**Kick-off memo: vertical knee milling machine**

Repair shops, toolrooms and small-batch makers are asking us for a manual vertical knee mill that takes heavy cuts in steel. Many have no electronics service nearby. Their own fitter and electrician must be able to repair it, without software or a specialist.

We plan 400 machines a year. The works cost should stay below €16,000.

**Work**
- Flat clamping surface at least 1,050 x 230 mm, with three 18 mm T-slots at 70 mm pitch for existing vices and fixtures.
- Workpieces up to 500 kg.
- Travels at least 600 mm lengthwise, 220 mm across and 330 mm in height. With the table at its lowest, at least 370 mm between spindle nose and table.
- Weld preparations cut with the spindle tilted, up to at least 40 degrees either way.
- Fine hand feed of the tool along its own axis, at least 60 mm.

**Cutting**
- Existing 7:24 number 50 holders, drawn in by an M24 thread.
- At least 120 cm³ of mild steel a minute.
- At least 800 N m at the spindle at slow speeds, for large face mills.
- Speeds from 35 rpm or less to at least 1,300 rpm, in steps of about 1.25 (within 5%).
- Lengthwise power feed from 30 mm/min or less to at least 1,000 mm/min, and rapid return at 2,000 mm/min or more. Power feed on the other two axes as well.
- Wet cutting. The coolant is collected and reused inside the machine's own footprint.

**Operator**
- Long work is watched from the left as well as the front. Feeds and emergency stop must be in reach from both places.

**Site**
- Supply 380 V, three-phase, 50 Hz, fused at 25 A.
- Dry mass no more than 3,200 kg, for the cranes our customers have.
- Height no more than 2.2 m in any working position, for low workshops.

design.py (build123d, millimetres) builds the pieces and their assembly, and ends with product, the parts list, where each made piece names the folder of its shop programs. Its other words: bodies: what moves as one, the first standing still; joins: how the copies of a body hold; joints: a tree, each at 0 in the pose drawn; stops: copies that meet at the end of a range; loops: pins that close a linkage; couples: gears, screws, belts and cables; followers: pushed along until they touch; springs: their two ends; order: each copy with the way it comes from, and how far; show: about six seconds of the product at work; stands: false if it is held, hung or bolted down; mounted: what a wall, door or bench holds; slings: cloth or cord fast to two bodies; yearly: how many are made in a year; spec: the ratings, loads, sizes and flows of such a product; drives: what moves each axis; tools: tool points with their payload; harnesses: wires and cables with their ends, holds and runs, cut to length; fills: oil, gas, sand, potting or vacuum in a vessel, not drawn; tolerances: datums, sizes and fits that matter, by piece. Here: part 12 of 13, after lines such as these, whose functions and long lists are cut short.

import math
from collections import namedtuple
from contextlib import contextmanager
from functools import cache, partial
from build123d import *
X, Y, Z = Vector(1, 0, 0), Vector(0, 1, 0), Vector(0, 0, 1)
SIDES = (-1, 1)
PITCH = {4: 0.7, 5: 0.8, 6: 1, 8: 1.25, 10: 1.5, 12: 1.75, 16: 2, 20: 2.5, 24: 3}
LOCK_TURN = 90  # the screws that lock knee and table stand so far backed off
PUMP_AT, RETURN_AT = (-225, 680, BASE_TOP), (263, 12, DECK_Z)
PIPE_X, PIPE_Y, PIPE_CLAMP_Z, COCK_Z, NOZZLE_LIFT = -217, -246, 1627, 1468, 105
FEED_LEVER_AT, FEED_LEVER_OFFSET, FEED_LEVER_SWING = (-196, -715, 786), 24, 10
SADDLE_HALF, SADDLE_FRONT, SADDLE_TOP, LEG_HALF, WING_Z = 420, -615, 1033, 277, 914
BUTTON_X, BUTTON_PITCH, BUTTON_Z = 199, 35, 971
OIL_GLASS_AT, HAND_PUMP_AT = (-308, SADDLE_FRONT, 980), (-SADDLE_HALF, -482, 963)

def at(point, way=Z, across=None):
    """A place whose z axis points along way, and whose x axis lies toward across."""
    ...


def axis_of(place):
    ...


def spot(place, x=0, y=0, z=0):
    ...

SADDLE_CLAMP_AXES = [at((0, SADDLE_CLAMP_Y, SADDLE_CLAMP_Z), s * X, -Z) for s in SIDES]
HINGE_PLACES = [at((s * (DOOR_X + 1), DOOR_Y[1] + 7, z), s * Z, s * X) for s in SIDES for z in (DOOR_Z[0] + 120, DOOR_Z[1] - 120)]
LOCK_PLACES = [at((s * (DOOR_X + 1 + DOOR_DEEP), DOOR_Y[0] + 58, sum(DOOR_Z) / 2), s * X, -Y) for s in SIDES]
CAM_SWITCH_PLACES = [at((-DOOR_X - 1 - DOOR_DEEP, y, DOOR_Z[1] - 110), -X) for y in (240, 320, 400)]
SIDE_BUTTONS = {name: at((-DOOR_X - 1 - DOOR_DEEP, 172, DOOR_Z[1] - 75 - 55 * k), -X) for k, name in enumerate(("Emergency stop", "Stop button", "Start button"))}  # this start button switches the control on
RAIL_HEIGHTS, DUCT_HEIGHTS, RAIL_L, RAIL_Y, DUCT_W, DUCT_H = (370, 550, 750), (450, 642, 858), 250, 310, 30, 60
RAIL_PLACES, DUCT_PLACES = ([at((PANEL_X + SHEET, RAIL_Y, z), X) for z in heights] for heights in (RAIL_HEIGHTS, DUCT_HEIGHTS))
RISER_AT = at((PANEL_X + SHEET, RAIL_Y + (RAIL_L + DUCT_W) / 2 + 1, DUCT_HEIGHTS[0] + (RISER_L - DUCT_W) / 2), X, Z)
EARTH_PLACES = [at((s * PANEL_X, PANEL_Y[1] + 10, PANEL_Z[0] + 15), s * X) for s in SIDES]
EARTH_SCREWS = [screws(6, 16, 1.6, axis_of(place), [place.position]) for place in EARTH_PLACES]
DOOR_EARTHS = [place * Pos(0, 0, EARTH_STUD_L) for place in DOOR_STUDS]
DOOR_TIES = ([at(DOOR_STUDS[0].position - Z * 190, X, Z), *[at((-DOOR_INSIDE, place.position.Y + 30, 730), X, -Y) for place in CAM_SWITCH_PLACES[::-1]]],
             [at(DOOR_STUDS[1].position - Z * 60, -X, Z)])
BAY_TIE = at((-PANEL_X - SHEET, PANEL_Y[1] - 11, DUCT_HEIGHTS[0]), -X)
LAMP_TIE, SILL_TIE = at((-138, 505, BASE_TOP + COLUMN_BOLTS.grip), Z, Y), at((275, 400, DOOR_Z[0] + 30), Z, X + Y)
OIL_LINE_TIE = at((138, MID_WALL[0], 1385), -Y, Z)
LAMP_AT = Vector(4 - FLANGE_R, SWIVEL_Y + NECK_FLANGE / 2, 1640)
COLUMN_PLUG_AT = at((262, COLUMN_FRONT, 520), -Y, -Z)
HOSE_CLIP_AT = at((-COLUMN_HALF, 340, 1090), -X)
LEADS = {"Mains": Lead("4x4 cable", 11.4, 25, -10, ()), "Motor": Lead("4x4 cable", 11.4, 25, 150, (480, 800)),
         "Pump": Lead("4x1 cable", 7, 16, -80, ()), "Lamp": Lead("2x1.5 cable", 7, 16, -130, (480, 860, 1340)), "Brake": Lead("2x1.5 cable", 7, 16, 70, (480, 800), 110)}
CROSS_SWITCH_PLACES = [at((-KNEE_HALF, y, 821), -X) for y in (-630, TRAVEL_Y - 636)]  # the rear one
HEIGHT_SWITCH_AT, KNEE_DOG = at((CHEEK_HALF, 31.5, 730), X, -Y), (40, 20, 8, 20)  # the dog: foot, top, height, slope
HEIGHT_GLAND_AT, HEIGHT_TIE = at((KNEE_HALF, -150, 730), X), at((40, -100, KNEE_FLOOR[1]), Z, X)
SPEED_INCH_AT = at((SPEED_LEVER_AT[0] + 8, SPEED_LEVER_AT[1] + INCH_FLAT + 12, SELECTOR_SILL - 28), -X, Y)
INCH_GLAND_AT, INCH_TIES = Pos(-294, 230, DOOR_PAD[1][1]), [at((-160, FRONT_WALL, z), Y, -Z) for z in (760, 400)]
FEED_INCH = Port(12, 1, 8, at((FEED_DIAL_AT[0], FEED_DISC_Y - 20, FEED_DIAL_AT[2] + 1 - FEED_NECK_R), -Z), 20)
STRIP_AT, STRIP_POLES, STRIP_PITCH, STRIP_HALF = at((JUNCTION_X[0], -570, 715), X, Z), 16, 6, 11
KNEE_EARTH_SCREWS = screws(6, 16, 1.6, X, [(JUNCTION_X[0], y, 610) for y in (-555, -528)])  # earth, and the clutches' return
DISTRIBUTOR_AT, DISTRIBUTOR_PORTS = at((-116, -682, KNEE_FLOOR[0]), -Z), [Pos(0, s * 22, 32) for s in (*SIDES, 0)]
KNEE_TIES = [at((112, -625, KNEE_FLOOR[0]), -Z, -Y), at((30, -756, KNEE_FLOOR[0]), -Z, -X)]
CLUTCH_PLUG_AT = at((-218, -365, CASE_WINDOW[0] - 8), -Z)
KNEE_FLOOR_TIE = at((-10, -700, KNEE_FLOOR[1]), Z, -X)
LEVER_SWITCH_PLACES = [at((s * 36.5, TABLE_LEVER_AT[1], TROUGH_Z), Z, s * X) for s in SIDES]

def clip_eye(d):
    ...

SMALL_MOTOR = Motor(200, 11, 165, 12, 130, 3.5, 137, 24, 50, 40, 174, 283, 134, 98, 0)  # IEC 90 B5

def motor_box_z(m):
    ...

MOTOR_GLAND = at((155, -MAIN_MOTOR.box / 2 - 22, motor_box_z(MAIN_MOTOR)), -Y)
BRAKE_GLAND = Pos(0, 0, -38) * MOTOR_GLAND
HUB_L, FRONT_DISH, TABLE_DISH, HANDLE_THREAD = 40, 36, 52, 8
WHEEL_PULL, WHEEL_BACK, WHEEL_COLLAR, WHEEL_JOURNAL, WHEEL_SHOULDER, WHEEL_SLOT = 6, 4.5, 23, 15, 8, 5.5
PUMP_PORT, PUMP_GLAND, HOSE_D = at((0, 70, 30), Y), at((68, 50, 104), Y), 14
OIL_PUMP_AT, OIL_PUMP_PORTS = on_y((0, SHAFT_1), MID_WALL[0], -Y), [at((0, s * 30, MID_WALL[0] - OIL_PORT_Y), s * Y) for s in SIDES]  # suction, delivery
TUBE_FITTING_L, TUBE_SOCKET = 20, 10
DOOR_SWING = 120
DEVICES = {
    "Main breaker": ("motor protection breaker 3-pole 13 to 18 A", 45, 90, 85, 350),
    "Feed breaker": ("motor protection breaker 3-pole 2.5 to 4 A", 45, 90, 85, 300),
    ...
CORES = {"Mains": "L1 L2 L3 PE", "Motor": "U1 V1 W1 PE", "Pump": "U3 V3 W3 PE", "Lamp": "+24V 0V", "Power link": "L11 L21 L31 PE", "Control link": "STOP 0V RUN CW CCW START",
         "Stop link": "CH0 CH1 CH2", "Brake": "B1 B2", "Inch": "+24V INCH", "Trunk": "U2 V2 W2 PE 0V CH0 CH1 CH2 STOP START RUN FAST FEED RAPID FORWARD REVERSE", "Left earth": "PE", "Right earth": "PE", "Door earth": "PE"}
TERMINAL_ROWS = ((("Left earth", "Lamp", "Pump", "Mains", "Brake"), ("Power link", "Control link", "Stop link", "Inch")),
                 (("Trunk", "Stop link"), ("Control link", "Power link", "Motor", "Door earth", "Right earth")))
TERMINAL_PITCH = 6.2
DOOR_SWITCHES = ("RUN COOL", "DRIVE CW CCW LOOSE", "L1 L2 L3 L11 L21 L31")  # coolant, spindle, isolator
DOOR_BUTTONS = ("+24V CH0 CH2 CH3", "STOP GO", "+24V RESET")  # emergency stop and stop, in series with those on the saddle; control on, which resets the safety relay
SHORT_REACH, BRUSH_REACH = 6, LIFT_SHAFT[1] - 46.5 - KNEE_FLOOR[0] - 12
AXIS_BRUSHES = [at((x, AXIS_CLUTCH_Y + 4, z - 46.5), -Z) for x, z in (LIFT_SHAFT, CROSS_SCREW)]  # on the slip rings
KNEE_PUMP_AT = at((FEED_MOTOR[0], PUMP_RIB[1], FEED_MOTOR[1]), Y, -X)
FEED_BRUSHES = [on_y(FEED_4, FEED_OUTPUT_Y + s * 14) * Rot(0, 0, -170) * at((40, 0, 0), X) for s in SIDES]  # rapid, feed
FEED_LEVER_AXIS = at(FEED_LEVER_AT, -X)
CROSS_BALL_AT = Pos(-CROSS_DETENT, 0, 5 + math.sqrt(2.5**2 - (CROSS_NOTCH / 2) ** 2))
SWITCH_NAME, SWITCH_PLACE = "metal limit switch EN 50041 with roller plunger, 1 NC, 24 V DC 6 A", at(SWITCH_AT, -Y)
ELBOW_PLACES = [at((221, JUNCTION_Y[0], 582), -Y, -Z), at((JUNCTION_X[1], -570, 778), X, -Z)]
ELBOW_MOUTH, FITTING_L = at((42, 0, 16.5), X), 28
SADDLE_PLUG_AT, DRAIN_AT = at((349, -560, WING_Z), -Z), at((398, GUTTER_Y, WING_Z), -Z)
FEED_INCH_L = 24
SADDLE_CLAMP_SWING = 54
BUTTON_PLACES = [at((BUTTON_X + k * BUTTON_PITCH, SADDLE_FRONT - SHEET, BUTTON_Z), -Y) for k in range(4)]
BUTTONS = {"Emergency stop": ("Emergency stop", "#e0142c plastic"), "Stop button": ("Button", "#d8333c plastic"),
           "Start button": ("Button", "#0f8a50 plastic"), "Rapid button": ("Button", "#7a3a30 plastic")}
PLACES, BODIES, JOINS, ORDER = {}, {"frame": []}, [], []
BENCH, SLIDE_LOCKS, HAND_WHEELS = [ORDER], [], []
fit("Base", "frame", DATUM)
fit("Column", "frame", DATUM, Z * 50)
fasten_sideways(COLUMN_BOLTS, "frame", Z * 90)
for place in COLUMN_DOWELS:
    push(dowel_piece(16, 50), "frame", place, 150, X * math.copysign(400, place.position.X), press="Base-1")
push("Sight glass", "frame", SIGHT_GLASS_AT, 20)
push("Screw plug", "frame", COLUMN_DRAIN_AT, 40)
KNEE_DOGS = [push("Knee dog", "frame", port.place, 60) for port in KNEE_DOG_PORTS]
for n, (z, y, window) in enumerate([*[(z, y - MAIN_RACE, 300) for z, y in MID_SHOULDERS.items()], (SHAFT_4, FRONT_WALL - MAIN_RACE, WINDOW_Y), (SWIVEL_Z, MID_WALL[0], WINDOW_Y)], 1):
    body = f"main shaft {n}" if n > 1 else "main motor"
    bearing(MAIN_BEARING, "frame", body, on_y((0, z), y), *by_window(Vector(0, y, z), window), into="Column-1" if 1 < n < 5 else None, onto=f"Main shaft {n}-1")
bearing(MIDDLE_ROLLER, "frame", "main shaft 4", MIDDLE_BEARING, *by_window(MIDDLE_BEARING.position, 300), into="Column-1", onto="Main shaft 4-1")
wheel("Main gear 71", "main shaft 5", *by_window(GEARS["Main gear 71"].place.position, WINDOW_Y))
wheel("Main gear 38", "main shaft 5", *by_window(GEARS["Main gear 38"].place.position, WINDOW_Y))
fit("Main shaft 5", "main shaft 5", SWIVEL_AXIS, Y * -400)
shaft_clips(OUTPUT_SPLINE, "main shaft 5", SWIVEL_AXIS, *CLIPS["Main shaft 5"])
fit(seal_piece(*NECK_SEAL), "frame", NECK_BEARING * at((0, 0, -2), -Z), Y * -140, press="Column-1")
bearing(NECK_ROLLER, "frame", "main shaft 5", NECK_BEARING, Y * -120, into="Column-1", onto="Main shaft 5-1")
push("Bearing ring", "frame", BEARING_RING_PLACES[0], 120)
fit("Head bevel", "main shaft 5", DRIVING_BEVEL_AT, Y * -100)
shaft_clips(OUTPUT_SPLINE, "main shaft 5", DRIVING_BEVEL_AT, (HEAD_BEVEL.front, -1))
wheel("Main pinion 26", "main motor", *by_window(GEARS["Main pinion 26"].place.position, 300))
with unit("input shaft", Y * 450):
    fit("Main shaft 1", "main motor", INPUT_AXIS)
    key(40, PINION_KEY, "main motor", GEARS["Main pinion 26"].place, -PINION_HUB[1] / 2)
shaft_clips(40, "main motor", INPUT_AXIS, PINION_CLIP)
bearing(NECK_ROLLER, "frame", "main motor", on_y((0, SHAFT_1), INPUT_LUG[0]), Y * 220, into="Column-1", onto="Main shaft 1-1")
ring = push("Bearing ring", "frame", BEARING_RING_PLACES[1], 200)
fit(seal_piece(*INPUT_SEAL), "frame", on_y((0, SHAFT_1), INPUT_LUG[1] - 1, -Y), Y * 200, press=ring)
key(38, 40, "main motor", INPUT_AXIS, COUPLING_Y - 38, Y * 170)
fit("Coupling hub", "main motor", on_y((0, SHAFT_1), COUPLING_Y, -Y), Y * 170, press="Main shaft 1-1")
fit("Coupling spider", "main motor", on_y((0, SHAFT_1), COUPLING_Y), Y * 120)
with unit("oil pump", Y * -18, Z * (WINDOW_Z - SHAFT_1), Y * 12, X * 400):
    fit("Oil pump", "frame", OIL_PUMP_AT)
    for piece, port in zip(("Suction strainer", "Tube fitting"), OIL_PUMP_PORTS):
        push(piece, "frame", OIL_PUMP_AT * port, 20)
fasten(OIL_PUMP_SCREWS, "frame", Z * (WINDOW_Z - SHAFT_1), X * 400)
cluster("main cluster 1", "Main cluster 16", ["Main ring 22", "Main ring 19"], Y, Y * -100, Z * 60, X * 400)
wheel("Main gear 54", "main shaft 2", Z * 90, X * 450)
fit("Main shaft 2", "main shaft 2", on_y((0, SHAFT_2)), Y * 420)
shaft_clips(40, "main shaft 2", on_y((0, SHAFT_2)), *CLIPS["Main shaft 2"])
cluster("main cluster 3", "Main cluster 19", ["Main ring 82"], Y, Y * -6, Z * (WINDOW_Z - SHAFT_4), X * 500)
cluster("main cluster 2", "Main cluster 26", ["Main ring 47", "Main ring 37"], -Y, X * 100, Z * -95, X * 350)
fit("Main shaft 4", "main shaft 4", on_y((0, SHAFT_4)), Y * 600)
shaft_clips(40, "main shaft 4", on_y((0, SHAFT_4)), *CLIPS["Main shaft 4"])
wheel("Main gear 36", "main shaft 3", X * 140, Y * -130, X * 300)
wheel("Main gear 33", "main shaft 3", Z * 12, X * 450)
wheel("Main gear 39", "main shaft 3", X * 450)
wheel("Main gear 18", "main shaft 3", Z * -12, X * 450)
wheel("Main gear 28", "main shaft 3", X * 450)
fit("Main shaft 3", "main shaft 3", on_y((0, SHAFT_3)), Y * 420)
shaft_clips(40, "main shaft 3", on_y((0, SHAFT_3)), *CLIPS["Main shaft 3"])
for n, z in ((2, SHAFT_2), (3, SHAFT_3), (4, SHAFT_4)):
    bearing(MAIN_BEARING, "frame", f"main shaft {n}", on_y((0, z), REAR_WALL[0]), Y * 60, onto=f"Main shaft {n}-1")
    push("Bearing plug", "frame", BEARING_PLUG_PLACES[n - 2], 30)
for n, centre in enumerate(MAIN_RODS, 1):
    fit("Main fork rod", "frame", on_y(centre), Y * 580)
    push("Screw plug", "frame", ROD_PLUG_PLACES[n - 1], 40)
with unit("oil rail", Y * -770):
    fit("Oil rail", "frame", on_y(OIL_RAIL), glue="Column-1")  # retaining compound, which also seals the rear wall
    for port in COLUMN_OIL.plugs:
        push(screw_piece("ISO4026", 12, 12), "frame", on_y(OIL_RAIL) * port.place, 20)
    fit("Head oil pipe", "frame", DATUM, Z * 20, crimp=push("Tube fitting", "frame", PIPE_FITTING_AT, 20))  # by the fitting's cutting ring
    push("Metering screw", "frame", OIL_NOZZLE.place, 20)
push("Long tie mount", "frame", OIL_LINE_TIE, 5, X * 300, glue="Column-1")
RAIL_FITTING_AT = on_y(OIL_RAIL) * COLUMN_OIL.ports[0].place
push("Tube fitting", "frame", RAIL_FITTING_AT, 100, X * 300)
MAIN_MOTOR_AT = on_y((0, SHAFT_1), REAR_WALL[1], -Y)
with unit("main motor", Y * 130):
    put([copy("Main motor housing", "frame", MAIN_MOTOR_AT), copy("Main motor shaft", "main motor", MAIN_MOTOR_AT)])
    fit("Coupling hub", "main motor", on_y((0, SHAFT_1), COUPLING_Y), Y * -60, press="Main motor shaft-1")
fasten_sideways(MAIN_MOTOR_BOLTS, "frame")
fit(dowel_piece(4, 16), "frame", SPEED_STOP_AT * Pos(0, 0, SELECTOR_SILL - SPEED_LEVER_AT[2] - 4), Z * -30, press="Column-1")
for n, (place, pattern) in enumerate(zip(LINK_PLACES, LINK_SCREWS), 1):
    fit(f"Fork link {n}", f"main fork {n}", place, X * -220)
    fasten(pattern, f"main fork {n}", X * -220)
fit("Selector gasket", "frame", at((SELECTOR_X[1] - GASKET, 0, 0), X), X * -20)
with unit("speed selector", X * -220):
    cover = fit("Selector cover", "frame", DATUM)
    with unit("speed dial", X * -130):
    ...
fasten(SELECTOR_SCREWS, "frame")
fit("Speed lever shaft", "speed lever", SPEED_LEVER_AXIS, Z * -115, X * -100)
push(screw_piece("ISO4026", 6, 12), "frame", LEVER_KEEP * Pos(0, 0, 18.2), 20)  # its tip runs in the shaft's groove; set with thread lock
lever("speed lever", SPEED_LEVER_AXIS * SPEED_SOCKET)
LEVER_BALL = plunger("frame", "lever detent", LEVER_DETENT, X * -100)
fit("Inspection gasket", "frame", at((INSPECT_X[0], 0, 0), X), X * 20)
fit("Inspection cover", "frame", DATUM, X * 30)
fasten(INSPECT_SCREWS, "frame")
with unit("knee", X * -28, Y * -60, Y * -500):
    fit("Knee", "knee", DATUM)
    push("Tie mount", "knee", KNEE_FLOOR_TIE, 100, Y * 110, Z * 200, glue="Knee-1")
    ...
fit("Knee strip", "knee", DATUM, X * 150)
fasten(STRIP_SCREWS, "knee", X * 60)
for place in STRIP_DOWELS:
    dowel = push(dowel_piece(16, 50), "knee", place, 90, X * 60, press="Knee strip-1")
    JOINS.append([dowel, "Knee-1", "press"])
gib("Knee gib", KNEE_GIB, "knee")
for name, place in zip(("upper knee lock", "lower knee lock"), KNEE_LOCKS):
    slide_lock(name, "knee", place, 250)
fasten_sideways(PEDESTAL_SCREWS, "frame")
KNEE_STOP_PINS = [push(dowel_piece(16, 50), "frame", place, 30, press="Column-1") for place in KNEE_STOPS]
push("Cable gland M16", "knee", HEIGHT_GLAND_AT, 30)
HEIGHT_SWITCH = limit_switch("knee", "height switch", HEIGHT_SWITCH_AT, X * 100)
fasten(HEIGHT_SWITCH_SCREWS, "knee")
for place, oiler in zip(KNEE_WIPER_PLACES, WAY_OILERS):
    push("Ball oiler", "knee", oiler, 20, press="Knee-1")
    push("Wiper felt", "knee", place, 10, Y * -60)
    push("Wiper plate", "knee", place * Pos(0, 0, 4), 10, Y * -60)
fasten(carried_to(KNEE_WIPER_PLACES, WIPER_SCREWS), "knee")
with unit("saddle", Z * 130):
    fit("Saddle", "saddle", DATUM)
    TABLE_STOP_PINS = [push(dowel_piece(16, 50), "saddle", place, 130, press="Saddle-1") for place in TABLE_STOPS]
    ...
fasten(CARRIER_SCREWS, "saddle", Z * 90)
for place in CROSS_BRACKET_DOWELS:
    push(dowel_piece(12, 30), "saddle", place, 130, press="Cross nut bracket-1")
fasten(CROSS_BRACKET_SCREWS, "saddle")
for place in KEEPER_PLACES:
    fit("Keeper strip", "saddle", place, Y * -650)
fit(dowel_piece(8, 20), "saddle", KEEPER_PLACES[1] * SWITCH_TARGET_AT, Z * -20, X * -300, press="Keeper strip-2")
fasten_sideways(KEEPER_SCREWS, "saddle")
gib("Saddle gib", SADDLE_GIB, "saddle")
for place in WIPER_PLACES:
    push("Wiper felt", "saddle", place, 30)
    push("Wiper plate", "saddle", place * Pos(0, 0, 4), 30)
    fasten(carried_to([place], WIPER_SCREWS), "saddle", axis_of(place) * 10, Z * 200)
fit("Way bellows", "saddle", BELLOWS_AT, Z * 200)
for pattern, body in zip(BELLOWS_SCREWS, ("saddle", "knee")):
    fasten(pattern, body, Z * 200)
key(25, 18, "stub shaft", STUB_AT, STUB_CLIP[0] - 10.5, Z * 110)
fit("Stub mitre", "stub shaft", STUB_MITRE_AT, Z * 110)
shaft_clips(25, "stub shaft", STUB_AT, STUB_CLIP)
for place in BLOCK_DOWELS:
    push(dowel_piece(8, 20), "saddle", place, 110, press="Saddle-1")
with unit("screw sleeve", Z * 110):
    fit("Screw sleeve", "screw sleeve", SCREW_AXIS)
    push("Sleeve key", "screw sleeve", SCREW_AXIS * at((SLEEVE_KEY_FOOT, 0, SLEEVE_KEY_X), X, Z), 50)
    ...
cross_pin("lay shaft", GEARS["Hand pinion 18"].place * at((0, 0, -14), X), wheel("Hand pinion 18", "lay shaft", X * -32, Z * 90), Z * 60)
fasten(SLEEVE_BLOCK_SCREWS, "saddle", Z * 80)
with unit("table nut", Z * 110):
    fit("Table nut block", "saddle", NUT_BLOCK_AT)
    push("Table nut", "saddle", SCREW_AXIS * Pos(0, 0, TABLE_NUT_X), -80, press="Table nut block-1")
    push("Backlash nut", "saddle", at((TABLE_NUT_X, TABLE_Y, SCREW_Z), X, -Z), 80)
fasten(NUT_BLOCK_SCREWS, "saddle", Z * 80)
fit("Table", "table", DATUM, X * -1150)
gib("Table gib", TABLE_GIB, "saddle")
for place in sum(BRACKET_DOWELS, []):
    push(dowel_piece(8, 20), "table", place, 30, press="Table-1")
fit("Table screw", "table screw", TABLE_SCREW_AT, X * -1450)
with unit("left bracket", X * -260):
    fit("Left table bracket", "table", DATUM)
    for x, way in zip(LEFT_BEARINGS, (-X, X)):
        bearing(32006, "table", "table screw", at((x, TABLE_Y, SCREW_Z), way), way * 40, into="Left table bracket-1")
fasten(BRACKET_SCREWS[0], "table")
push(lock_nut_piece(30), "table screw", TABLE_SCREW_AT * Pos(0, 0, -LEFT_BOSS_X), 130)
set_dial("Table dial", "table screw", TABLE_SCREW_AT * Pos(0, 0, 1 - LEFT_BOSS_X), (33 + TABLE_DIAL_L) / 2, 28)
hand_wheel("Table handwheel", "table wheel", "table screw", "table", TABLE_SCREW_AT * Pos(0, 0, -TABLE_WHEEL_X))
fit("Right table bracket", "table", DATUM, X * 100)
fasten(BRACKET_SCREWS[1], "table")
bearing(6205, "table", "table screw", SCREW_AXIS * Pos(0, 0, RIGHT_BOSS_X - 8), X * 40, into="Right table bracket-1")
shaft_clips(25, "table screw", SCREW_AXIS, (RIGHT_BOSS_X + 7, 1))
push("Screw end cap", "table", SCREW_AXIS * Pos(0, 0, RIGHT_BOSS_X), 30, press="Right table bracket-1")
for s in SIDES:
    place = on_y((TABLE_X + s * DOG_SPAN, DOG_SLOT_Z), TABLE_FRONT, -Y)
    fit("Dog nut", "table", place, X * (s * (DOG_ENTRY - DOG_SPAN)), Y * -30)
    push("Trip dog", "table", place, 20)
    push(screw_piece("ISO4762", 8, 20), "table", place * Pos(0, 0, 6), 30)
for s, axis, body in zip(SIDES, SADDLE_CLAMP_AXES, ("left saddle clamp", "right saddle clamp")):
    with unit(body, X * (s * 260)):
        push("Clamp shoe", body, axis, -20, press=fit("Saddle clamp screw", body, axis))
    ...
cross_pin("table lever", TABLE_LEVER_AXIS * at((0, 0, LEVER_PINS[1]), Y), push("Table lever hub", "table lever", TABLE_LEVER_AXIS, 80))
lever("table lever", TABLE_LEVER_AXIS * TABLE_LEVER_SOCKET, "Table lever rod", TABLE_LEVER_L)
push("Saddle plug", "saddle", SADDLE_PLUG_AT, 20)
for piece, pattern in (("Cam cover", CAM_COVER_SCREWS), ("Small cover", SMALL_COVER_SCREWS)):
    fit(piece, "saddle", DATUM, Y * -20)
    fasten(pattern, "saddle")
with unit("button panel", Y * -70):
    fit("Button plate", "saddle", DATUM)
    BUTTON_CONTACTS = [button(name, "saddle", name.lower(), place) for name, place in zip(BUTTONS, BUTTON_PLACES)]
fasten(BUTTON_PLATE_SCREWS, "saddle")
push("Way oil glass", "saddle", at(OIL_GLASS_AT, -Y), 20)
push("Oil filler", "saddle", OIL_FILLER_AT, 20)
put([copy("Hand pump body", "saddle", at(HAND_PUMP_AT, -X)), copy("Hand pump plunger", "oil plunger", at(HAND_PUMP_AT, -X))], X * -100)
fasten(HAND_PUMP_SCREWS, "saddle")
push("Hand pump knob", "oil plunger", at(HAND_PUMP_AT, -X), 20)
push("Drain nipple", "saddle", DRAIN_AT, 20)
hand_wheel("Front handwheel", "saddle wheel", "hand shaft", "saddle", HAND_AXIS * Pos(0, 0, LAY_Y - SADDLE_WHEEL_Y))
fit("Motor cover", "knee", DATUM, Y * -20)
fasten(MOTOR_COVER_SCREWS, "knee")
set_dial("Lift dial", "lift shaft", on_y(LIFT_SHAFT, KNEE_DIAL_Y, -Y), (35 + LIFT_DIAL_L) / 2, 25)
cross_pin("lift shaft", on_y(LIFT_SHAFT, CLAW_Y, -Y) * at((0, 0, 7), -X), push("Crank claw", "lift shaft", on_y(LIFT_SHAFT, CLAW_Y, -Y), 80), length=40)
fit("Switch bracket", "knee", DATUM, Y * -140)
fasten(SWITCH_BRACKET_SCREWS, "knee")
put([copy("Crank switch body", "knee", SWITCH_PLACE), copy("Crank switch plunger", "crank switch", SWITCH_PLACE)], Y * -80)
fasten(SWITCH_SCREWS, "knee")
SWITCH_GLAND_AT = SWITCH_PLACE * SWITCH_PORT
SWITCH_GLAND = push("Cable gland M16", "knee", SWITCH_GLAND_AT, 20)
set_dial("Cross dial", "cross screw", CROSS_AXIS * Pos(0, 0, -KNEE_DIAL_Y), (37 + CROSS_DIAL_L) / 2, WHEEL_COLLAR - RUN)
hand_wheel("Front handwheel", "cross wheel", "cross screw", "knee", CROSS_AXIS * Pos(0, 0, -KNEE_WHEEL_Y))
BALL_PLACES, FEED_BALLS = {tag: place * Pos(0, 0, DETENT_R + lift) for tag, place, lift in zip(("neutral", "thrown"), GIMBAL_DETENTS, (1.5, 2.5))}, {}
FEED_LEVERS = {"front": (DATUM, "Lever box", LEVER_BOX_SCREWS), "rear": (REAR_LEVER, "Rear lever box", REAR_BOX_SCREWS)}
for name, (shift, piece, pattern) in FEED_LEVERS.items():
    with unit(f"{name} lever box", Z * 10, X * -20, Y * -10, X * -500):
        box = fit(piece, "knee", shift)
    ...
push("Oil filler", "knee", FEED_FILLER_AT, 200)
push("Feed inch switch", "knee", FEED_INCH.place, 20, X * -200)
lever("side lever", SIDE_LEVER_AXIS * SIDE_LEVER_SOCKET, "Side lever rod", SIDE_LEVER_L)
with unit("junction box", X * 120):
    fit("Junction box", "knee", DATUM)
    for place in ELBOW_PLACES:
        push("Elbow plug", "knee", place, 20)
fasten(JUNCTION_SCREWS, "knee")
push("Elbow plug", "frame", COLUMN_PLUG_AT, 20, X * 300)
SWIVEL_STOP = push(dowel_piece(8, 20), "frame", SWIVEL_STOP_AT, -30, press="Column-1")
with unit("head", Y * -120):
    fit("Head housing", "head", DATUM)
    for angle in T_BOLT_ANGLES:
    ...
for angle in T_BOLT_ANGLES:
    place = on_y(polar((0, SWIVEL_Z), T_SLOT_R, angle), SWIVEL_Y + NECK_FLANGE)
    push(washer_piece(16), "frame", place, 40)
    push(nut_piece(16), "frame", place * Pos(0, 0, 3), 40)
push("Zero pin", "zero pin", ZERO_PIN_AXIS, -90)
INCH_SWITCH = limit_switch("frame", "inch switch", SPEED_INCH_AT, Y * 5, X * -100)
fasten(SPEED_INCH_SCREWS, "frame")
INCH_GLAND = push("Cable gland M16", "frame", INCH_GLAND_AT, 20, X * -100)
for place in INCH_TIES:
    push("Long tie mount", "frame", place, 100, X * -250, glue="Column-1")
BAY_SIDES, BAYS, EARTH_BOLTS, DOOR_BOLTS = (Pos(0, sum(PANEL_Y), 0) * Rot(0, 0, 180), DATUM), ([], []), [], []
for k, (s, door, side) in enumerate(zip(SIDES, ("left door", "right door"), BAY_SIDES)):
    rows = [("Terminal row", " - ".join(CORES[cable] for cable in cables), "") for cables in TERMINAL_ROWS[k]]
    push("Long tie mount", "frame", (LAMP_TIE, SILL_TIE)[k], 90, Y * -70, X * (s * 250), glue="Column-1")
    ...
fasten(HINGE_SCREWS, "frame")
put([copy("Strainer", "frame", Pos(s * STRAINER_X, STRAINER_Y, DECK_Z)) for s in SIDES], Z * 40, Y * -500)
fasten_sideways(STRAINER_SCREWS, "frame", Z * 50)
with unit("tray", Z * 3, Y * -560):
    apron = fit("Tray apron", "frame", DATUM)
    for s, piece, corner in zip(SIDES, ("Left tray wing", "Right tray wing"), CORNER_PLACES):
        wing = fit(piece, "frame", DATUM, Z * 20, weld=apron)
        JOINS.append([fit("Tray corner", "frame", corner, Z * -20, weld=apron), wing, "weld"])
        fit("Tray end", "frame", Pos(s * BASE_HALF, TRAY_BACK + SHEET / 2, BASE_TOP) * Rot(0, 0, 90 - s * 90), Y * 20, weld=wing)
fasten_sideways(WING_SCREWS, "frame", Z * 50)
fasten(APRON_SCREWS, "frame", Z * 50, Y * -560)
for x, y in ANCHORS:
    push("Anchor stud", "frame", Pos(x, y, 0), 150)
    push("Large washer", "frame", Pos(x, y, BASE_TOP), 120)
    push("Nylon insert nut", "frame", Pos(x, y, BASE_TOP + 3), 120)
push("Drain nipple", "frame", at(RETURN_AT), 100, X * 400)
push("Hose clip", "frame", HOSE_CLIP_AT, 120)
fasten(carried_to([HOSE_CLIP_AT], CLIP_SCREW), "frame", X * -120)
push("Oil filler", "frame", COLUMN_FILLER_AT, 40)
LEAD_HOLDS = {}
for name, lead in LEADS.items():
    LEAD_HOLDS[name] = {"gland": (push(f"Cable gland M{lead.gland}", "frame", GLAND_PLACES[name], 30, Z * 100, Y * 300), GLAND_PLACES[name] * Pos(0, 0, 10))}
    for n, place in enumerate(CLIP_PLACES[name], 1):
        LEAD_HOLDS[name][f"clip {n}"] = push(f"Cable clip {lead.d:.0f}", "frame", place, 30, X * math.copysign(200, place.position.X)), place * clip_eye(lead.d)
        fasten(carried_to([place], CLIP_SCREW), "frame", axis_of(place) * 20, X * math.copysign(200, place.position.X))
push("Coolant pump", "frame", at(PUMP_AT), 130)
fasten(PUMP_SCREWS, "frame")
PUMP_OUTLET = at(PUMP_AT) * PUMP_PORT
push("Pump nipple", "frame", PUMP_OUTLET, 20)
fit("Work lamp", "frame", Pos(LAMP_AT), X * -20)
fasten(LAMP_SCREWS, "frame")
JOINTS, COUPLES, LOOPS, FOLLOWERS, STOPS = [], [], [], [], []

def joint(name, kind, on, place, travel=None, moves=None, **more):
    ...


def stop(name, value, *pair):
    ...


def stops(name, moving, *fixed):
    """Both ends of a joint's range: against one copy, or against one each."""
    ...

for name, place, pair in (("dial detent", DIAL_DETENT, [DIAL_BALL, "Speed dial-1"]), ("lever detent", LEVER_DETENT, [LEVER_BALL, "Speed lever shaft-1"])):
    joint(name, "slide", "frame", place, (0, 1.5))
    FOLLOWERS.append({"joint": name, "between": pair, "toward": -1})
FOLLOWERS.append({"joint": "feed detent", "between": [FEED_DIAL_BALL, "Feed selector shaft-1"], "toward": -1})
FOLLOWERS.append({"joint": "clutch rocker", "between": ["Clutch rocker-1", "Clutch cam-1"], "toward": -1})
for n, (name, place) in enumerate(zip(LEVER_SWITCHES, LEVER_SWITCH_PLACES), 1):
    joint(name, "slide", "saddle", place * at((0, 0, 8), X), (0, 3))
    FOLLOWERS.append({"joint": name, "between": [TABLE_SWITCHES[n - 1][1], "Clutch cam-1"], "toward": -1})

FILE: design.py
for n, (name, (shift, *_)) in enumerate(FEED_LEVERS.items(), 1):
    swing, detent = (-FEED_LEVER_SWING, FEED_LEVER_SWING), [FEED_BALLS[name, "neutral"], f"Lever gimbal-{n}"]
    joint(f"{name} lift lever", "hinge", "knee", shift * at(FEED_LEVER_AT, Y), swing, f"{name} gimbal", holds_by=detent)
    joint(f"{name} cross lever", "hinge", f"{name} gimbal", shift * at(spot(FEED_LEVER_AXIS, z=FEED_LEVER_OFFSET)), swing, f"{name} feed lever",
          holds_by=[f"Disc spring-{n}", f"Feed lever-{n}"])
    joint(f"{name} cross detent", "slide", f"{name} gimbal", shift * Pos(FEED_LEVER_AT) * CROSS_BALL_AT, (0, 1.5))
    FOLLOWERS.append({"joint": f"{name} cross detent", "between": [FEED_BALLS[name, "cross"], f"Feed lever-{n}"], "toward": -1})
    for pressed, (tag, place) in enumerate(BALL_PLACES.items()):
        joint(f"{name} {tag} detent", "slide", "knee", shift * place, (-pressed, 1.5 - pressed))
        FOLLOWERS.append({"joint": f"{name} {tag} detent", "between": [FEED_BALLS[name, tag], f"Lever gimbal-{n}"], "toward": -1})
    for way in ("lift", "cross"):
        stops(f"{name} {way} lever", f"Feed lever-{n}", f"Lever gate-{n}")
for body, axis in zip(("left saddle clamp", "right saddle clamp"), SADDLE_CLAMP_AXES):
    joint(body, "screw", "saddle", axis * Pos(0, 0, LEG_HALF), (-SADDLE_CLAMP_SWING, 0), pitch=PITCH[16])
for name, _, slide, place, _ in HAND_WHEELS:
    joint(name, "turn-slide", slide, place * Pos(0, 0, HUB_L / 2), (0, WHEEL_PULL))
for name, slide, tip in SLIDE_LOCKS:
    joint(name, "screw", slide, tip * Pos(0, 0, 15), (-LOCK_TURN, 0), pitch=PITCH[12])
for name, place in zip(BUTTONS, BUTTON_PLACES):
    joint(name.lower(), "slide", "saddle", place, (-5, 0))
for name, place in SIDE_BUTTONS.items():
    joint(f"side {name.lower()}", "slide", "left door", place, (-5, 0))
joint("crank switch", "slide", "knee", at(spot(SWITCH_PLACE, 0, 55, 20)), (-5, 0))
for name, body, place, pair in (("height switch", "knee", HEIGHT_SWITCH_AT, [HEIGHT_SWITCH[1], *KNEE_DOGS]), ("inch switch", "frame", SPEED_INCH_AT, [INCH_SWITCH[1], "Speed lever shaft-1"])):
    joint(name, "slide", body, place * at((0, 0, 8), X), (0, 3))
    FOLLOWERS.append({"joint": name, "between": pair, "toward": -1})
joint("oil plunger", "slide", "saddle", at(HAND_PUMP_AT, X), (0, 35))
for k, door in enumerate(("left door", "right door")):
    joint(door, "hinge", "frame", HINGE_PLACES[2 * k], (0, DOOR_SWING), after={f"{door} lock": 90})
    stop(door, DOOR_SWING, f"Hinge door leaf-{2 * k + 1}", f"Hinge fixed leaf-{2 * k + 1}")
    joint(f"{door} lock", "hinge", door, LOCK_PLACES[k], (0, 90))
stops("speed lever", "Speed lever shaft-1", "Dowel 4x16-1")
stops("table lever", "Clutch cam-1", CAM_STOP_PIN)


# ---------------------------------------------------------------- wiring and hoses
POWER, SIGNAL = "1.5 mm2 flex black", "0.75 mm2 flex blue"  # both insulated for 600 V, as they share ducts and a conduit
NETS = {net: (size, amps) for nets, size, amps in (
    ("L1 L2 L3 L11 L21 L31", "6 mm2 flex black", 20), ("U10 V10 W10 U11 V11 W11 U1 V1 W1", "6 mm2 flex black", 15.4), ("U20 V20 W20 U2 V2 W2", POWER, 3.7),
    ("U30 V30 W30 U3 V3 W3 B1 B2", POWER, 0.3), ("L12 L22", POWER, 1.1), ("PE", "6 mm2 flex green-yellow", 0), ("+24V 0V", "1.5 mm2 flex blue", 4), ("FEED RAPID AGREE", SIGNAL, 1.6),
    ("SAFE RUN", SIGNAL, 4), ("DRIVE LIVE", SIGNAL, 0.5), ("CH0 CH1 CH2 CH3 RESET GO PULL CALL FAST INCH LOOSE AHEAD BACK COOL CW CCW STOP START FORWARD REVERSE K1 K2 K3 K4", SIGNAL, 0.3)) for net in nets.split()}
PHASES, BREAKOUT_PITCH = ("brown", "black", "grey", "green-yellow"), 48


def end_on(copy_name, by, mouth, **more):
    return {"on": copy_name, "by": by, "at": list(mouth.position), "out": list(axis_of(mouth)), **more}


def hold(place, **how):
    return {"at": list(place.position), "along": list(axis_of(place)), **how}


def tie(mount, d):
    """Round a bundle of this size."""
    piece = "Tie mount" if mount in PLACES["Tie mount"] else "Long tie mount"
    return hold(mount * at((0, 0, 6 + d / 2), X), tie=f"{piece}-{PLACES[piece].index(mount) + 1}")


def ferrules(copy_name, mouth, pins):
    """Wire ends in screw terminals, at these distances along the mouth's x axis."""
    middle = mouth * Pos((min(pins.values()) + max(pins.values())) / 2, 0, 0)
    return end_on(copy_name, "ferrule", middle, row=list(mouth.x_axis.direction), pins={str(pin): list(spot(mouth, x)) for pin, x in pins.items()})


def button_end(contacts, place, count):
    return ferrules(contacts, place * at((0, 0, -47), -Z), {1: -5, 2: 5} if count == 2 else {1: -9, 2: -3, 3: 3, 4: 9})


def device_end(device, side, pins):
    """The upper or lower terminals of a device on a rail."""
    _, wide, high, _, _ = DEVICES[device.copy.split("-")[0]]
    pitch = wide / len(device.upper if side > 0 else device.lower) if device.rail else TERMINAL_PITCH
    return ferrules(device.copy, device.place * at((-wide / 2, side * high / 2, DUCT_H / 2), side * Y), {pin: (pin - 0.5) * pitch for pin in pins})


def field_end(k, cable):
    """Where a cable meets the underside of a bay's terminals, and its pins there."""
    row, cables = next(pair for pair in zip(BAYS[k], TERMINAL_ROWS[k]) if cable in pair[1])
    first = 1 + sum(len(CORES[other].split()) + 1 for other in cables[:cables.index(cable)])
    pins = range(first, first + len(CORES[cable].split()))
    return device_end(row, -1, pins), pins


def earth_ring(copy_name, place):
    return end_on(copy_name, "ring M6", at(spot(place, z=EARTH_SCREWS[0].grip), -Z), row=list(axis_of(place)))


def bay_harness(k, name, **more):
    """Each row of terminals drops into the nearest duct, the riser joins the ducts, and each net is looped from terminal to terminal."""
    ends, holds, runs, nets, riser_y = {}, {}, [], {}, (BAY_SIDES[k] * RISER_AT).position.Y
    if k == 0:
        door_loom(ends, holds, runs, nets)
    for n, duct in enumerate(BAY_SIDES[k] * place * at((0, 0, DUCT_H / 2), X) for place in DUCT_PLACES):
        line = {}
        for device, side in [(d, s) for d in BAYS[k] for s in SIDES if d.rail + (s - 1) // 2 == n]:
            tag, row = f"{device.copy} {'upper' if side > 0 else 'lower'}", device.upper if side > 0 else device.lower
            pins = {row.index(net) + 1: net for net in row if net in NETS}
            ends[tag] = device_end(device, side, pins)
            step = round((ends[tag]["at"][1] - duct.position.Y) / BREAKOUT_PITCH)
            line[f"duct {n} slot {step + 3}"] = hold(Pos(0, step * BREAKOUT_PITCH, 0) * duct)
            runs.append({"via": [tag, 0, f"duct {n} slot {step + 3}"], "dressed": True})
            for pin, net in pins.items():
                nets.setdefault(net, []).append(f"{tag}.{pin}")
        line[f"riser {n}"] = hold(Pos(0, riser_y - duct.position.Y, 0) * duct)
        holds |= line
        line = sorted(line, key=lambda tag: -abs(holds[tag]["at"][1] - riser_y))
        runs += [{"via": [a, 0, b], "in": f"Wiring duct-{3 * k + n + 1}"} for a, b in zip(line, line[1:])]
    runs += [{"via": [f"riser {n}", 0, "riser 1"], "in": f"Riser duct-{k + 1}"} for n in (0, 2)]
    for tag in [tag for tag in holds if "tie" not in holds[tag]]:
        before, after = ([run for run in runs if run["via"][end] == tag] for end in (-1, 0))
        if len(before) == len(after) == 1:  # a plain corner
            runs.remove(before[0])
            after[0].pop("in", None)
            after[0].update(via=[*before[0]["via"][:-1], holds.pop(tag)["at"], *after[0]["via"][2:]], dressed=True)
    return {"name": name, **more, "ends": ends, "holds": holds, "runs": runs, "wires": [[net, a, b, *NETS[net]] for net, pins in nets.items() for a, b in zip(pins, pins[1:])]}


def door_loom(ends, holds, runs, nets):
    """From the lowest duct up along the hinge, and across the left door to its switches and buttons."""
    holds |= {"exit": tie(BAY_TIE, 19), **{f"tie {n}": tie(mount, d) for n, (mount, d) in enumerate(zip(DOOR_TIES[0], (19, 19, 11, 9)))}}
    runs += [{"via": ["exit", 0, "duct 0 slot 5"], "dressed": True}, {"via": ["exit", 400, [-230, 490, 430], [-310, 460, 520], "tie 0"], "cover": "spiral"},
             *[{"via": [f"tie {n}", 0, f"tie {n + 1}"], "dressed": True} for n in range(3)]]
    for n, (place, row) in enumerate(zip(CAM_SWITCH_PLACES, map(str.split, DOOR_SWITCHES)), 1):
        ends[f"switch {n}"] = ferrules(f"Cam switch body-{n}", at(spot(place, z=-45) - Z * 26, -Z, Y), {pin: 8 * pin - 4 * len(row) - 4 for pin in range(1, len(row) + 1)})
        runs.append({"via": [f"switch {n}", 0, f"tie {4 - n}"], "dressed": True})
        for pin, net in enumerate(row, 1):
            nets.setdefault(net, []).append(f"switch {n}.{pin}")
    for n, (contacts, place, row) in enumerate(zip(SIDE_CONTACTS, SIDE_BUTTONS.values(), map(str.split, DOOR_BUTTONS))):
        ends[f"button {n}"], holds[f"row {n}"] = button_end(contacts, place, len(row)), hold(at(spot(place, z=-82) - Z * 22, -Z))
        onward = [f"row {n + 1}"] if n + 1 < len(DOOR_BUTTONS) else [[-300, 190, 712], [-345, 230, 726], "tie 3"]
        runs += [{"via": [f"button {n}", 0, f"row {n}"], "dressed": True}, {"via": [f"row {n}", 0, *onward], "dressed": True}]
        for pin, net in enumerate(row, 1):
            nets.setdefault(net, []).append(f"button {n}.{pin}")
    ends["door"], nets["PE"] = earth_ring(DOOR_BOLTS[0], DOOR_EARTHS[0]), ["door.1"]
    runs.append({"via": ["door", 0, "tie 0"], "dressed": True})


def field_cable(name, k, kind, d, way, far, colours=PHASES, amps=None, **ties):
    """A cable from a bay's terminals to the other bay, or out through its gland and along its clips."""
    near, pins = field_end(k, name)
    far, far_pins = (far, range(1, 9)) if far else field_end(1 - k, name)
    holds = {tag: hold(place, by=holder) for tag, (holder, place) in LEAD_HOLDS.get(name, {}).items()} | ties
    cores = [[net, str(a), str(b), colour, amps or NETS[net][1]] for net, a, b, colour in zip(CORES[name].split(), pins, far_pins, colours)]
    return {"name": name, "ends": {"a": near, "b": far}, "holds": holds, "runs": [["a", *way, "b"]], "cables": [{"kind": kind, "d": d, "from": "a", "to": "b", "cores": cores}]}


def lead_out(name, k, way, far, **more):
    return field_cable(name, k, LEADS[name].kind, LEADS[name].d, way, far, **more)


def field_wires(name, k, way, far, sizes={}, holds={}, **how):
    near, pins = field_end(k, name)
    return {"name": name, "ends": {"a": near, "b": far}, "holds": holds, "runs": [{"via": ["a", *way, "b"], **how}],
            "wires": [[net, f"a.{pin}", f"b.{n}", *(NETS | sizes)[net]] for n, (net, pin) in enumerate(zip(CORES[name].split(), pins), 1)]}


def plug(copy_name, wall, kind, mouth, **more):
    return end_on(wall, kind, mouth, drawn=copy_name, **more)


def socket(k):
    return end_on("Distributor-1", "M12 4", DISTRIBUTOR_AT * DISTRIBUTOR_PORTS[k], row=list(X), keyed="ABD"[k] + " coding")


def conduit(name, inside, start, length, way, end, nets):
    return {"name": name, "ends": {"a": start, "b": end}, "runs": [{"via": ["a", length, *way, "b"], "cover": f"conduit {inside}"}],
            "wires": [[net, f"a.{pin}", f"b.{pin}", *(NETS | KNEE_NETS)[net]] for pin, net in enumerate(nets.split(), 1)]}

def hose(name, kind, d, start, way, end, after=None, **holds):
    ends = {key: end_on(on, "fitting", mouth) for key, (on, mouth) in zip("ab", (start, end))}
    return {"name": name, **({"after": after} if after else {}), "ends": ends, "holds": holds, "runs": [["a", *way, "b"]], "cables": [{"kind": kind, "d": d, "from": "a", "to": "b"}]}


def loom(name, ends, runs, wires, after=None, **holds):
    """Single wires, dressed by hand; each line of wires is a net and the pins that it joins in turn."""
    wires = [[net, a, b, *(OIL_WIRES if b.split(".")[0] in IN_OIL else NETS | KNEE_NETS)[net]] for net, *pins in map(str.split, wires) for a, b in zip(pins, pins[1:])]
    return {"name": name, **({"after": after} if after else {}), "ends": ends, "holds": holds, "runs": [{"via": via, "dressed": True, **({"cover": "sleeve"} if "height" in via else {})} for via in runs], "wires": wires}


def strip_end(side):
    """The supply comes to the front of the terminal strip, and the knee's loom leaves its back."""
    return ferrules("Terminal strip-1", STRIP_AT * at((0, -side * STRIP_HALF, 9), -side * Y), {k + 1: (k - (STRIP_POLES - 1) / 2) * STRIP_PITCH for k in range(STRIP_POLES)})


def lead(copy_name, place, by="lead"):
    """The wires that leave a unit's back: its own, or those of a loom."""
    return end_on(copy_name, by, place * at((0, 0, 0), -Z))


def brush_end(copy_name, place, reach):
    return end_on(copy_name, "ferrule", place * Pos(0, 0, reach + 22))


def fork_at(point, way):
    return hold(at(point, way))


STRIP = {net: f"strip.{pin}" for pin, net in enumerate(CORES["Trunk"].split(), 1)}
SADDLE_CORES = "CH0 STOP START FAST FORWARD REVERSE RUN CH1 CH2 0V"
IN_OIL = ("front", "rear", "out", "in", "height", "rapid_brush", "feed_brush")
OIL_WIRES = {net: ("0.5 mm2 PTFE blue", 1.9) for net in "CRANK LIMIT HEIGHT LEVERS FORWARD REVERSE LIFT CROSS FEED RAPID 0V".split()}
LEVER_PADS = "LEVERS FORWARD REVERSE LIFT CROSS 0V".split()
FITTING_END, TUBE_END = Pos(0, 0, FITTING_L), Pos(0, 0, TUBE_FITTING_L)
KNEE_NETS = {"PE": ("1.5 mm2 flex green-yellow", 0), "0V": (SIGNAL, 3.5), "RUN": (SIGNAL, 3.5), "CRANK": (SIGNAL, 1.9)}
HARNESSES = [
    bay_harness(0, "Left bay"),
    bay_harness(1, "Right bay", after=BAYS[1][-1].copy),  # wired on the bench
    lead_out("Mains", 0, [380, [-100, 390, 240], "gland", 170, "clip 1", 60], {"by": "open", "at": list(spot(LEAD_HOLDS["Mains"]["clip 1"][1], z=60)), "out": list(-Y)}),
    lead_out("Motor", 1, [315, "gland", 330, [160, 690, 310], "clip 1", 322, "clip 2", 300], end_on("Main motor housing-1", "lead", MAIN_MOTOR_AT * MOTOR_GLAND)),
    lead_out("Pump", 0, [300, [-120, 440, 245], "gland", 290, [-110, 790, 240]], end_on("Coolant pump-1", "lead", at(PUMP_AT) * PUMP_GLAND)),
    lead_out("Lamp", 0, [190, "tie", 125, "gland", 290, [-135, 655, 300], "clip 1", 382, "clip 2", 482, "clip 3", 290, [-240, 595, 1440], "clip 4", 282, "clip 5", 380, [-262, 20, 1570]],
             end_on("Work lamp-1", "lead", at(LAMP_AT + (-10, 14, 12), Y)), colours=("brown", "blue"), amps=1.7, tie=tie(LAMP_TIE, LEADS["Lamp"].d)),
    lead_out("Brake", 0, [450, [-110, 362, 262], [30, 450, 240], "gland", 300, [90, 665, 300], "clip 1", 322, "clip 2", 330, [130, 700, 890]], end_on("Main motor housing-1", "lead", MAIN_MOTOR_AT * BRAKE_GLAND)),
    field_cable("Power link", 0, "4x4 cable", 11.4, [450, [0, 345, 230]], None),
    field_cable("Control link", 0, "6x1.5 cable", 9.5, [445, [0, 305, 230]], None, ("brown", "blue", "black", "grey", "white", "red")),
    field_cable("Stop link", 0, "3x1 cable", 7, [450, [0, 262, 230]], None),
    field_cable("Inch", 0, "2x1.5 cable", 7, [312, [-162, 160, 255], "low", 365, "high", 350, [-215, 150, 840], [-290, 225, 880], "gland", 205],
                end_on(INCH_SWITCH[0], "lead", at(spot(SPEED_INCH_AT, 28, 0, 8) - Z * 20, -Z)),
                ("brown", "blue"), 0.3, high=tie(INCH_TIES[0], 7), low=tie(INCH_TIES[1], 7), gland=hold(INCH_GLAND_AT * Pos(0, 0, 10), by=INCH_GLAND)),
    field_wires("Trunk", 1, [525, [200, 222, 265], [245, 215, 400], [262, 170, 518]], end_on("Elbow plug-3", "lead", COLUMN_PLUG_AT * at((0, 0, 0), -Z)), KNEE_NETS, cover="sleeve"),
    *[field_wires(f"{side} earth", k, [0, [s * 160, 430 - 25 * s, 262], [s * 135, 488, 255]], earth_ring(EARTH_BOLTS[k], EARTH_PLACES[k]), dressed=True) for k, (s, side) in enumerate(zip(SIDES, ("Left", "Right")))],
    field_wires("Door earth", 1, [150, "sill", 325, [330, 450, 330], "tie", 56], earth_ring(DOOR_BOLTS[1], DOOR_EARTHS[1]), holds={"sill": tie(SILL_TIE, 5), "tie": tie(DOOR_TIES[1][0], 5)}),
    conduit("Knee supply", 19, plug("Elbow plug-3", "Column-1", "M40 16", COLUMN_PLUG_AT * ELBOW_MOUTH), 1010, [[270, -130, 260], [258, -470, 265]],
            plug("Elbow plug-1", "Junction box-1", "M40 16", ELBOW_PLACES[0] * ELBOW_MOUTH), CORES["Trunk"]),
    conduit("Saddle controls", 19, plug("Elbow plug-2", "Junction box-1", "M40 16", ELBOW_PLACES[1] * ELBOW_MOUTH, keyed="insert turned by 20 degrees, power poles blanked"),
            705, [[268, -570, 560], [313, -565, 480], [346, -560, 570]],
            plug("Saddle plug-1", "Saddle-1", "M23 12", SADDLE_PLUG_AT * FITTING_END), SADDLE_CORES),
    conduit("Crank interlock", 10, end_on(SWITCH_GLAND, "lead", at(spot(SWITCH_GLAND_AT, z=FITTING_L), -Z)), 480,
            [[-60, -858, 520], [-62, -790, 446], [-112, -705, 510]], socket(1), "RUN CRANK"),
    conduit("Feed inching", 7, end_on("Feed inch switch-1", "lead", FEED_INCH.place * Pos(0, 0, FEED_INCH_L)), 320, [[-238, -596, 485], [-182, -636, 468], [-124, -677, 520]], socket(2), "RUN FORWARD"),
    conduit("Feed clutches", 10, plug("Clutch plug-1", "Feed case-1", "M12 4", CLUTCH_PLUG_AT * FITTING_END), 545, [[-209, -400, 370], [-168, -500, 345], [-122, -630, 450]], socket(0), "FEED RAPID"),
    loom("Junction box", {"plug": lead("Elbow plug-1", ELBOW_PLACES[0]), "strip": strip_end(-1)}, [["plug", 0, [221, -616, 590], [218, -614, 690], "strip"]],
         [f"{net} plug.{pin} strip.{pin}" for pin, net in enumerate(STRIP, 1)], KNEE_EARTH_BOLTS[1]),
    loom("Knee", {"strip": strip_end(1), "saddle": lead("Elbow plug-2", ELBOW_PLACES[1], "solder") | {"pitch": 2.6}, "motor": end_on("Feed motor housing-1", "lead", at((105, FEED_MOTOR_AT.position.Y + motor_box_z(SMALL_MOTOR) - 49, 595), -Y)),
                  **{tag: earth_ring(bolt, place) for tag, bolt, place in zip(("earth", "return"), KNEE_EARTH_BOLTS, KNEE_EARTH_SCREWS.places)},
                  "height": end_on(HEIGHT_SWITCH[0], "screw", HEIGHT_SWITCH_AT * at((44, 0, 8), X), pitch=3.5),
                  "sockets": end_on("Distributor-1", "lead", at(DISTRIBUTOR_AT.position + (15, 0, -11), X)),
                  **{tag: brush_end(f"Long brush-{n}", place, BRUSH_REACH) for n, (tag, place) in enumerate(zip(("lift", "cross"), AXIS_BRUSHES), 1)},
                  **{tag: lead(f"Cross limit switch-{n}", place, "screw") | {"pitch": 3.5} for n, (tag, place) in enumerate(zip(("out", "in"), CROSS_SWITCH_PLACES), 1)},
                  **{tag: {"board": f"Lever board-{n}", "ref": "J1", "out": list(X)} for n, tag in enumerate(FEED_LEVERS, 1)}},
         [["strip", 0, "box"], ["saddle", 0, [221, -565, 778], [219, -528, 765], "box"], ["box", 0, "wall"], ["earth", 0, [214, -550, 585], "bond"], ["return", 0, [214, -528, 585], "bond"],
          ["bond", 0, "wall"], ["wall", 0, [212, -568, 642], [135, -570, 642], "bay"], ["bay", 0, "floor"], ["motor", 0, [108, -640, 610], "floor"],
          ["floor", 0, [84, -680, 660], [78, -735, 660], "brushes"], ["cross", 0, [92, -732, 668], "brushes"], ["brushes", 0, "middle"],
          ["middle", 0, [-25, -750, 670], [-45, -690, 670], "sockets"], ["middle", 0, [-25, -756, 660], [-62, -745, 642], "lift"],
          ["floor", 0, [110, -672, 640], [110, -695, 640], [110, -695, 712], "across"], ["across", 0, [-135, -702, 712], "left"],
          ["left", 0, [-145, -735, 806], [-180, -735, 806], "front"], ["left", 0, "limit"],
          ["limit", 0, [-140, -630, 821], "out"], ["limit", 0, [-134, -630, 812], [-134, -430, 812], "back"], ["back", 0, [-140, -381, 821], "in"],
          ["back", 0, [-134, -375, 810], "corner"], ["corner", 0, [-136, -150, 806], [-190, -150, 806], "rear"],
          ["corner", 0, [-128, -120, 790], [-90, -100, 730], "shelf"], ["shelf", 0, [120, -145, 728], [205, -150, 730], [223, -110, 730], "height"]],
         [*[f"{net} {STRIP[net]} motor.{pin}" for pin, net in enumerate("U2 V2 W2 PE".split(), 1)], f"PE {STRIP['PE']} earth.1", f"0V {STRIP['0V']} return.1",
          *[f"{net} {STRIP[net]} saddle.{pin}" for pin, net in enumerate(SADDLE_CORES.split(), 1)], *[f"{net} {STRIP[net]} sockets.{pin}" for pin, net in enumerate(("FEED", "RAPID", "RUN", "FORWARD"), 1)],
          "CRANK sockets.5 out.1", "LIMIT out.2 in.1", "HEIGHT in.2 height.1", "LEVERS height.2 rear.1 front.1",
          *[f"{net} {STRIP.get(net, net.lower() + '.1')} front.{pin} rear.{pin}" for pin, net in enumerate(LEVER_PADS[1:], 2)]], KNEE_EARTH_BOLTS[1],
         box=fork_at((219, -526, 700), -Z), wall=fork_at((221, -535, 655), -Z), bond=fork_at((226, -538, 605), Z), bay=tie(KNEE_TIES[0], 11), floor=fork_at((112, -655, 660), -Y),
         brushes=fork_at((66, -750, 668), -X), middle=tie(KNEE_TIES[1], 6), across=tie(KNEE_FLOOR_TIE, 4),
         left=fork_at((-138, -712, 785), Z), limit=fork_at((-140, -650, 821), Y), back=fork_at((-140, -400, 821), Y),
         corner=fork_at((-134, -185, 806), Y), shelf=tie(HEIGHT_TIE, 3)),
    loom("Feed case", {"plug": lead("Clutch plug-1", CLUTCH_PLUG_AT), **{tag: brush_end(f"Short brush-{n}", place, SHORT_REACH) for n, tag, place in zip((1, 2), IN_OIL[-2:], FEED_BRUSHES)}},
         [["plug", 0, [-218, -365, 535], [-250, -355, 600], "fork"], ["fork", 0, "rapid_brush"], ["fork", 0, "feed_brush"]], ["FEED plug.1 feed_brush.1", "RAPID plug.2 rapid_brush.1"],
         "Clutch plug-1", fork=fork_at((-230, -346, 650), Z)),
    loom("Saddle", {"plug": lead("Saddle plug-1", SADDLE_PLUG_AT), **{f"button{n}": button_end(name, place, 2 if n else 4)
                                                                     for n, (name, place) in enumerate(zip(BUTTON_CONTACTS, BUTTON_PLACES))},
                    **{f"switch{n}": end_on(TABLE_SWITCHES[n - 1][0], "lead", place * at((44, 0, 8), X)) for n, place in enumerate(LEVER_SWITCH_PLACES, 1)}},
         [["plug", 0, [349, -558, 962], "row3"], *[[f"row{n}", 0, f"button{n}"] for n in range(4)], *[[f"row{n + 1}", 0, f"row{n}"] for n in range(3)], ["row0", 0, "cam"], ["cam", 0, "switch2"],
          ["cam", 0, [85, -575, 952], [-90, -575, 952], [-97, -540, 954], "switch1"]],
         ["CH0 plug.1 button0.1", "CH1 button0.2 button1.1 plug.8", "0V plug.10 button0.3", "CH2 button0.4 plug.9", "STOP button1.2 button2.1 plug.2", "START plug.3 button2.2",
          "RUN plug.7 button3.1 switch1.1 switch2.1", "FAST plug.4 button3.2", "FORWARD plug.5 switch1.2", "REVERSE plug.6 switch2.2"], "Saddle plug-1",
         cam=fork_at((118, -540, 960), -X), **{f"row{n}": fork_at((place.position.X + 22, -535, BUTTON_Z), -X) for n, place in enumerate(BUTTON_PLACES)}),
    hose("Knee oil line", "PA hose 8x6", 8, ("Tube fitting-5", KNEE_PUMP_AT * OIL_PUMP_PORTS[1] * TUBE_END), [360, [25, -372, 686], [25, -440, 728], [-5, -530, 790]],
         ("Tube fitting-4", KNEE_RAIL_FITTING * TUBE_END), "@knee oil pump"),
    hose("Oil line", "PA hose 8x6", 8, ("Tube fitting-1", OIL_PUMP_AT * OIL_PUMP_PORTS[1] * TUBE_END), [275, "tie", 154, [141, 183, 1465]], ("Tube fitting-3", RAIL_FITTING_AT * TUBE_END), "Tube fitting-3",
         tie=tie(OIL_LINE_TIE, 8)),
    hose("Table drain", "clear PVC spiral hose", 32, ("Drain nipple-1", DRAIN_AT * FITTING_END),
         [1340, [460, -320, 722], [575, -385, 460], [606, -230, 275], [420, -25, 262]], ("Drain nipple-2", at(RETURN_AT) * FITTING_END)),
    hose("Coolant feed", "white braided PVC hose", 14, ("Coolant cock-1", at((PIPE_X - 23, PIPE_Y, COCK_Z), -Z)),
         [1000, [-300, -165, 1366], [-385, -20, 1335], [-470, 90, 1280], [-450, 190, 1120], "clip", 1290, [-270, 720, 900], [-230, 860, 330]], ("Pump nipple-1", PUMP_OUTLET * FITTING_END),
         clip=hold(HOSE_CLIP_AT * clip_eye(HOSE_D), by="Hose clip-1")),
]
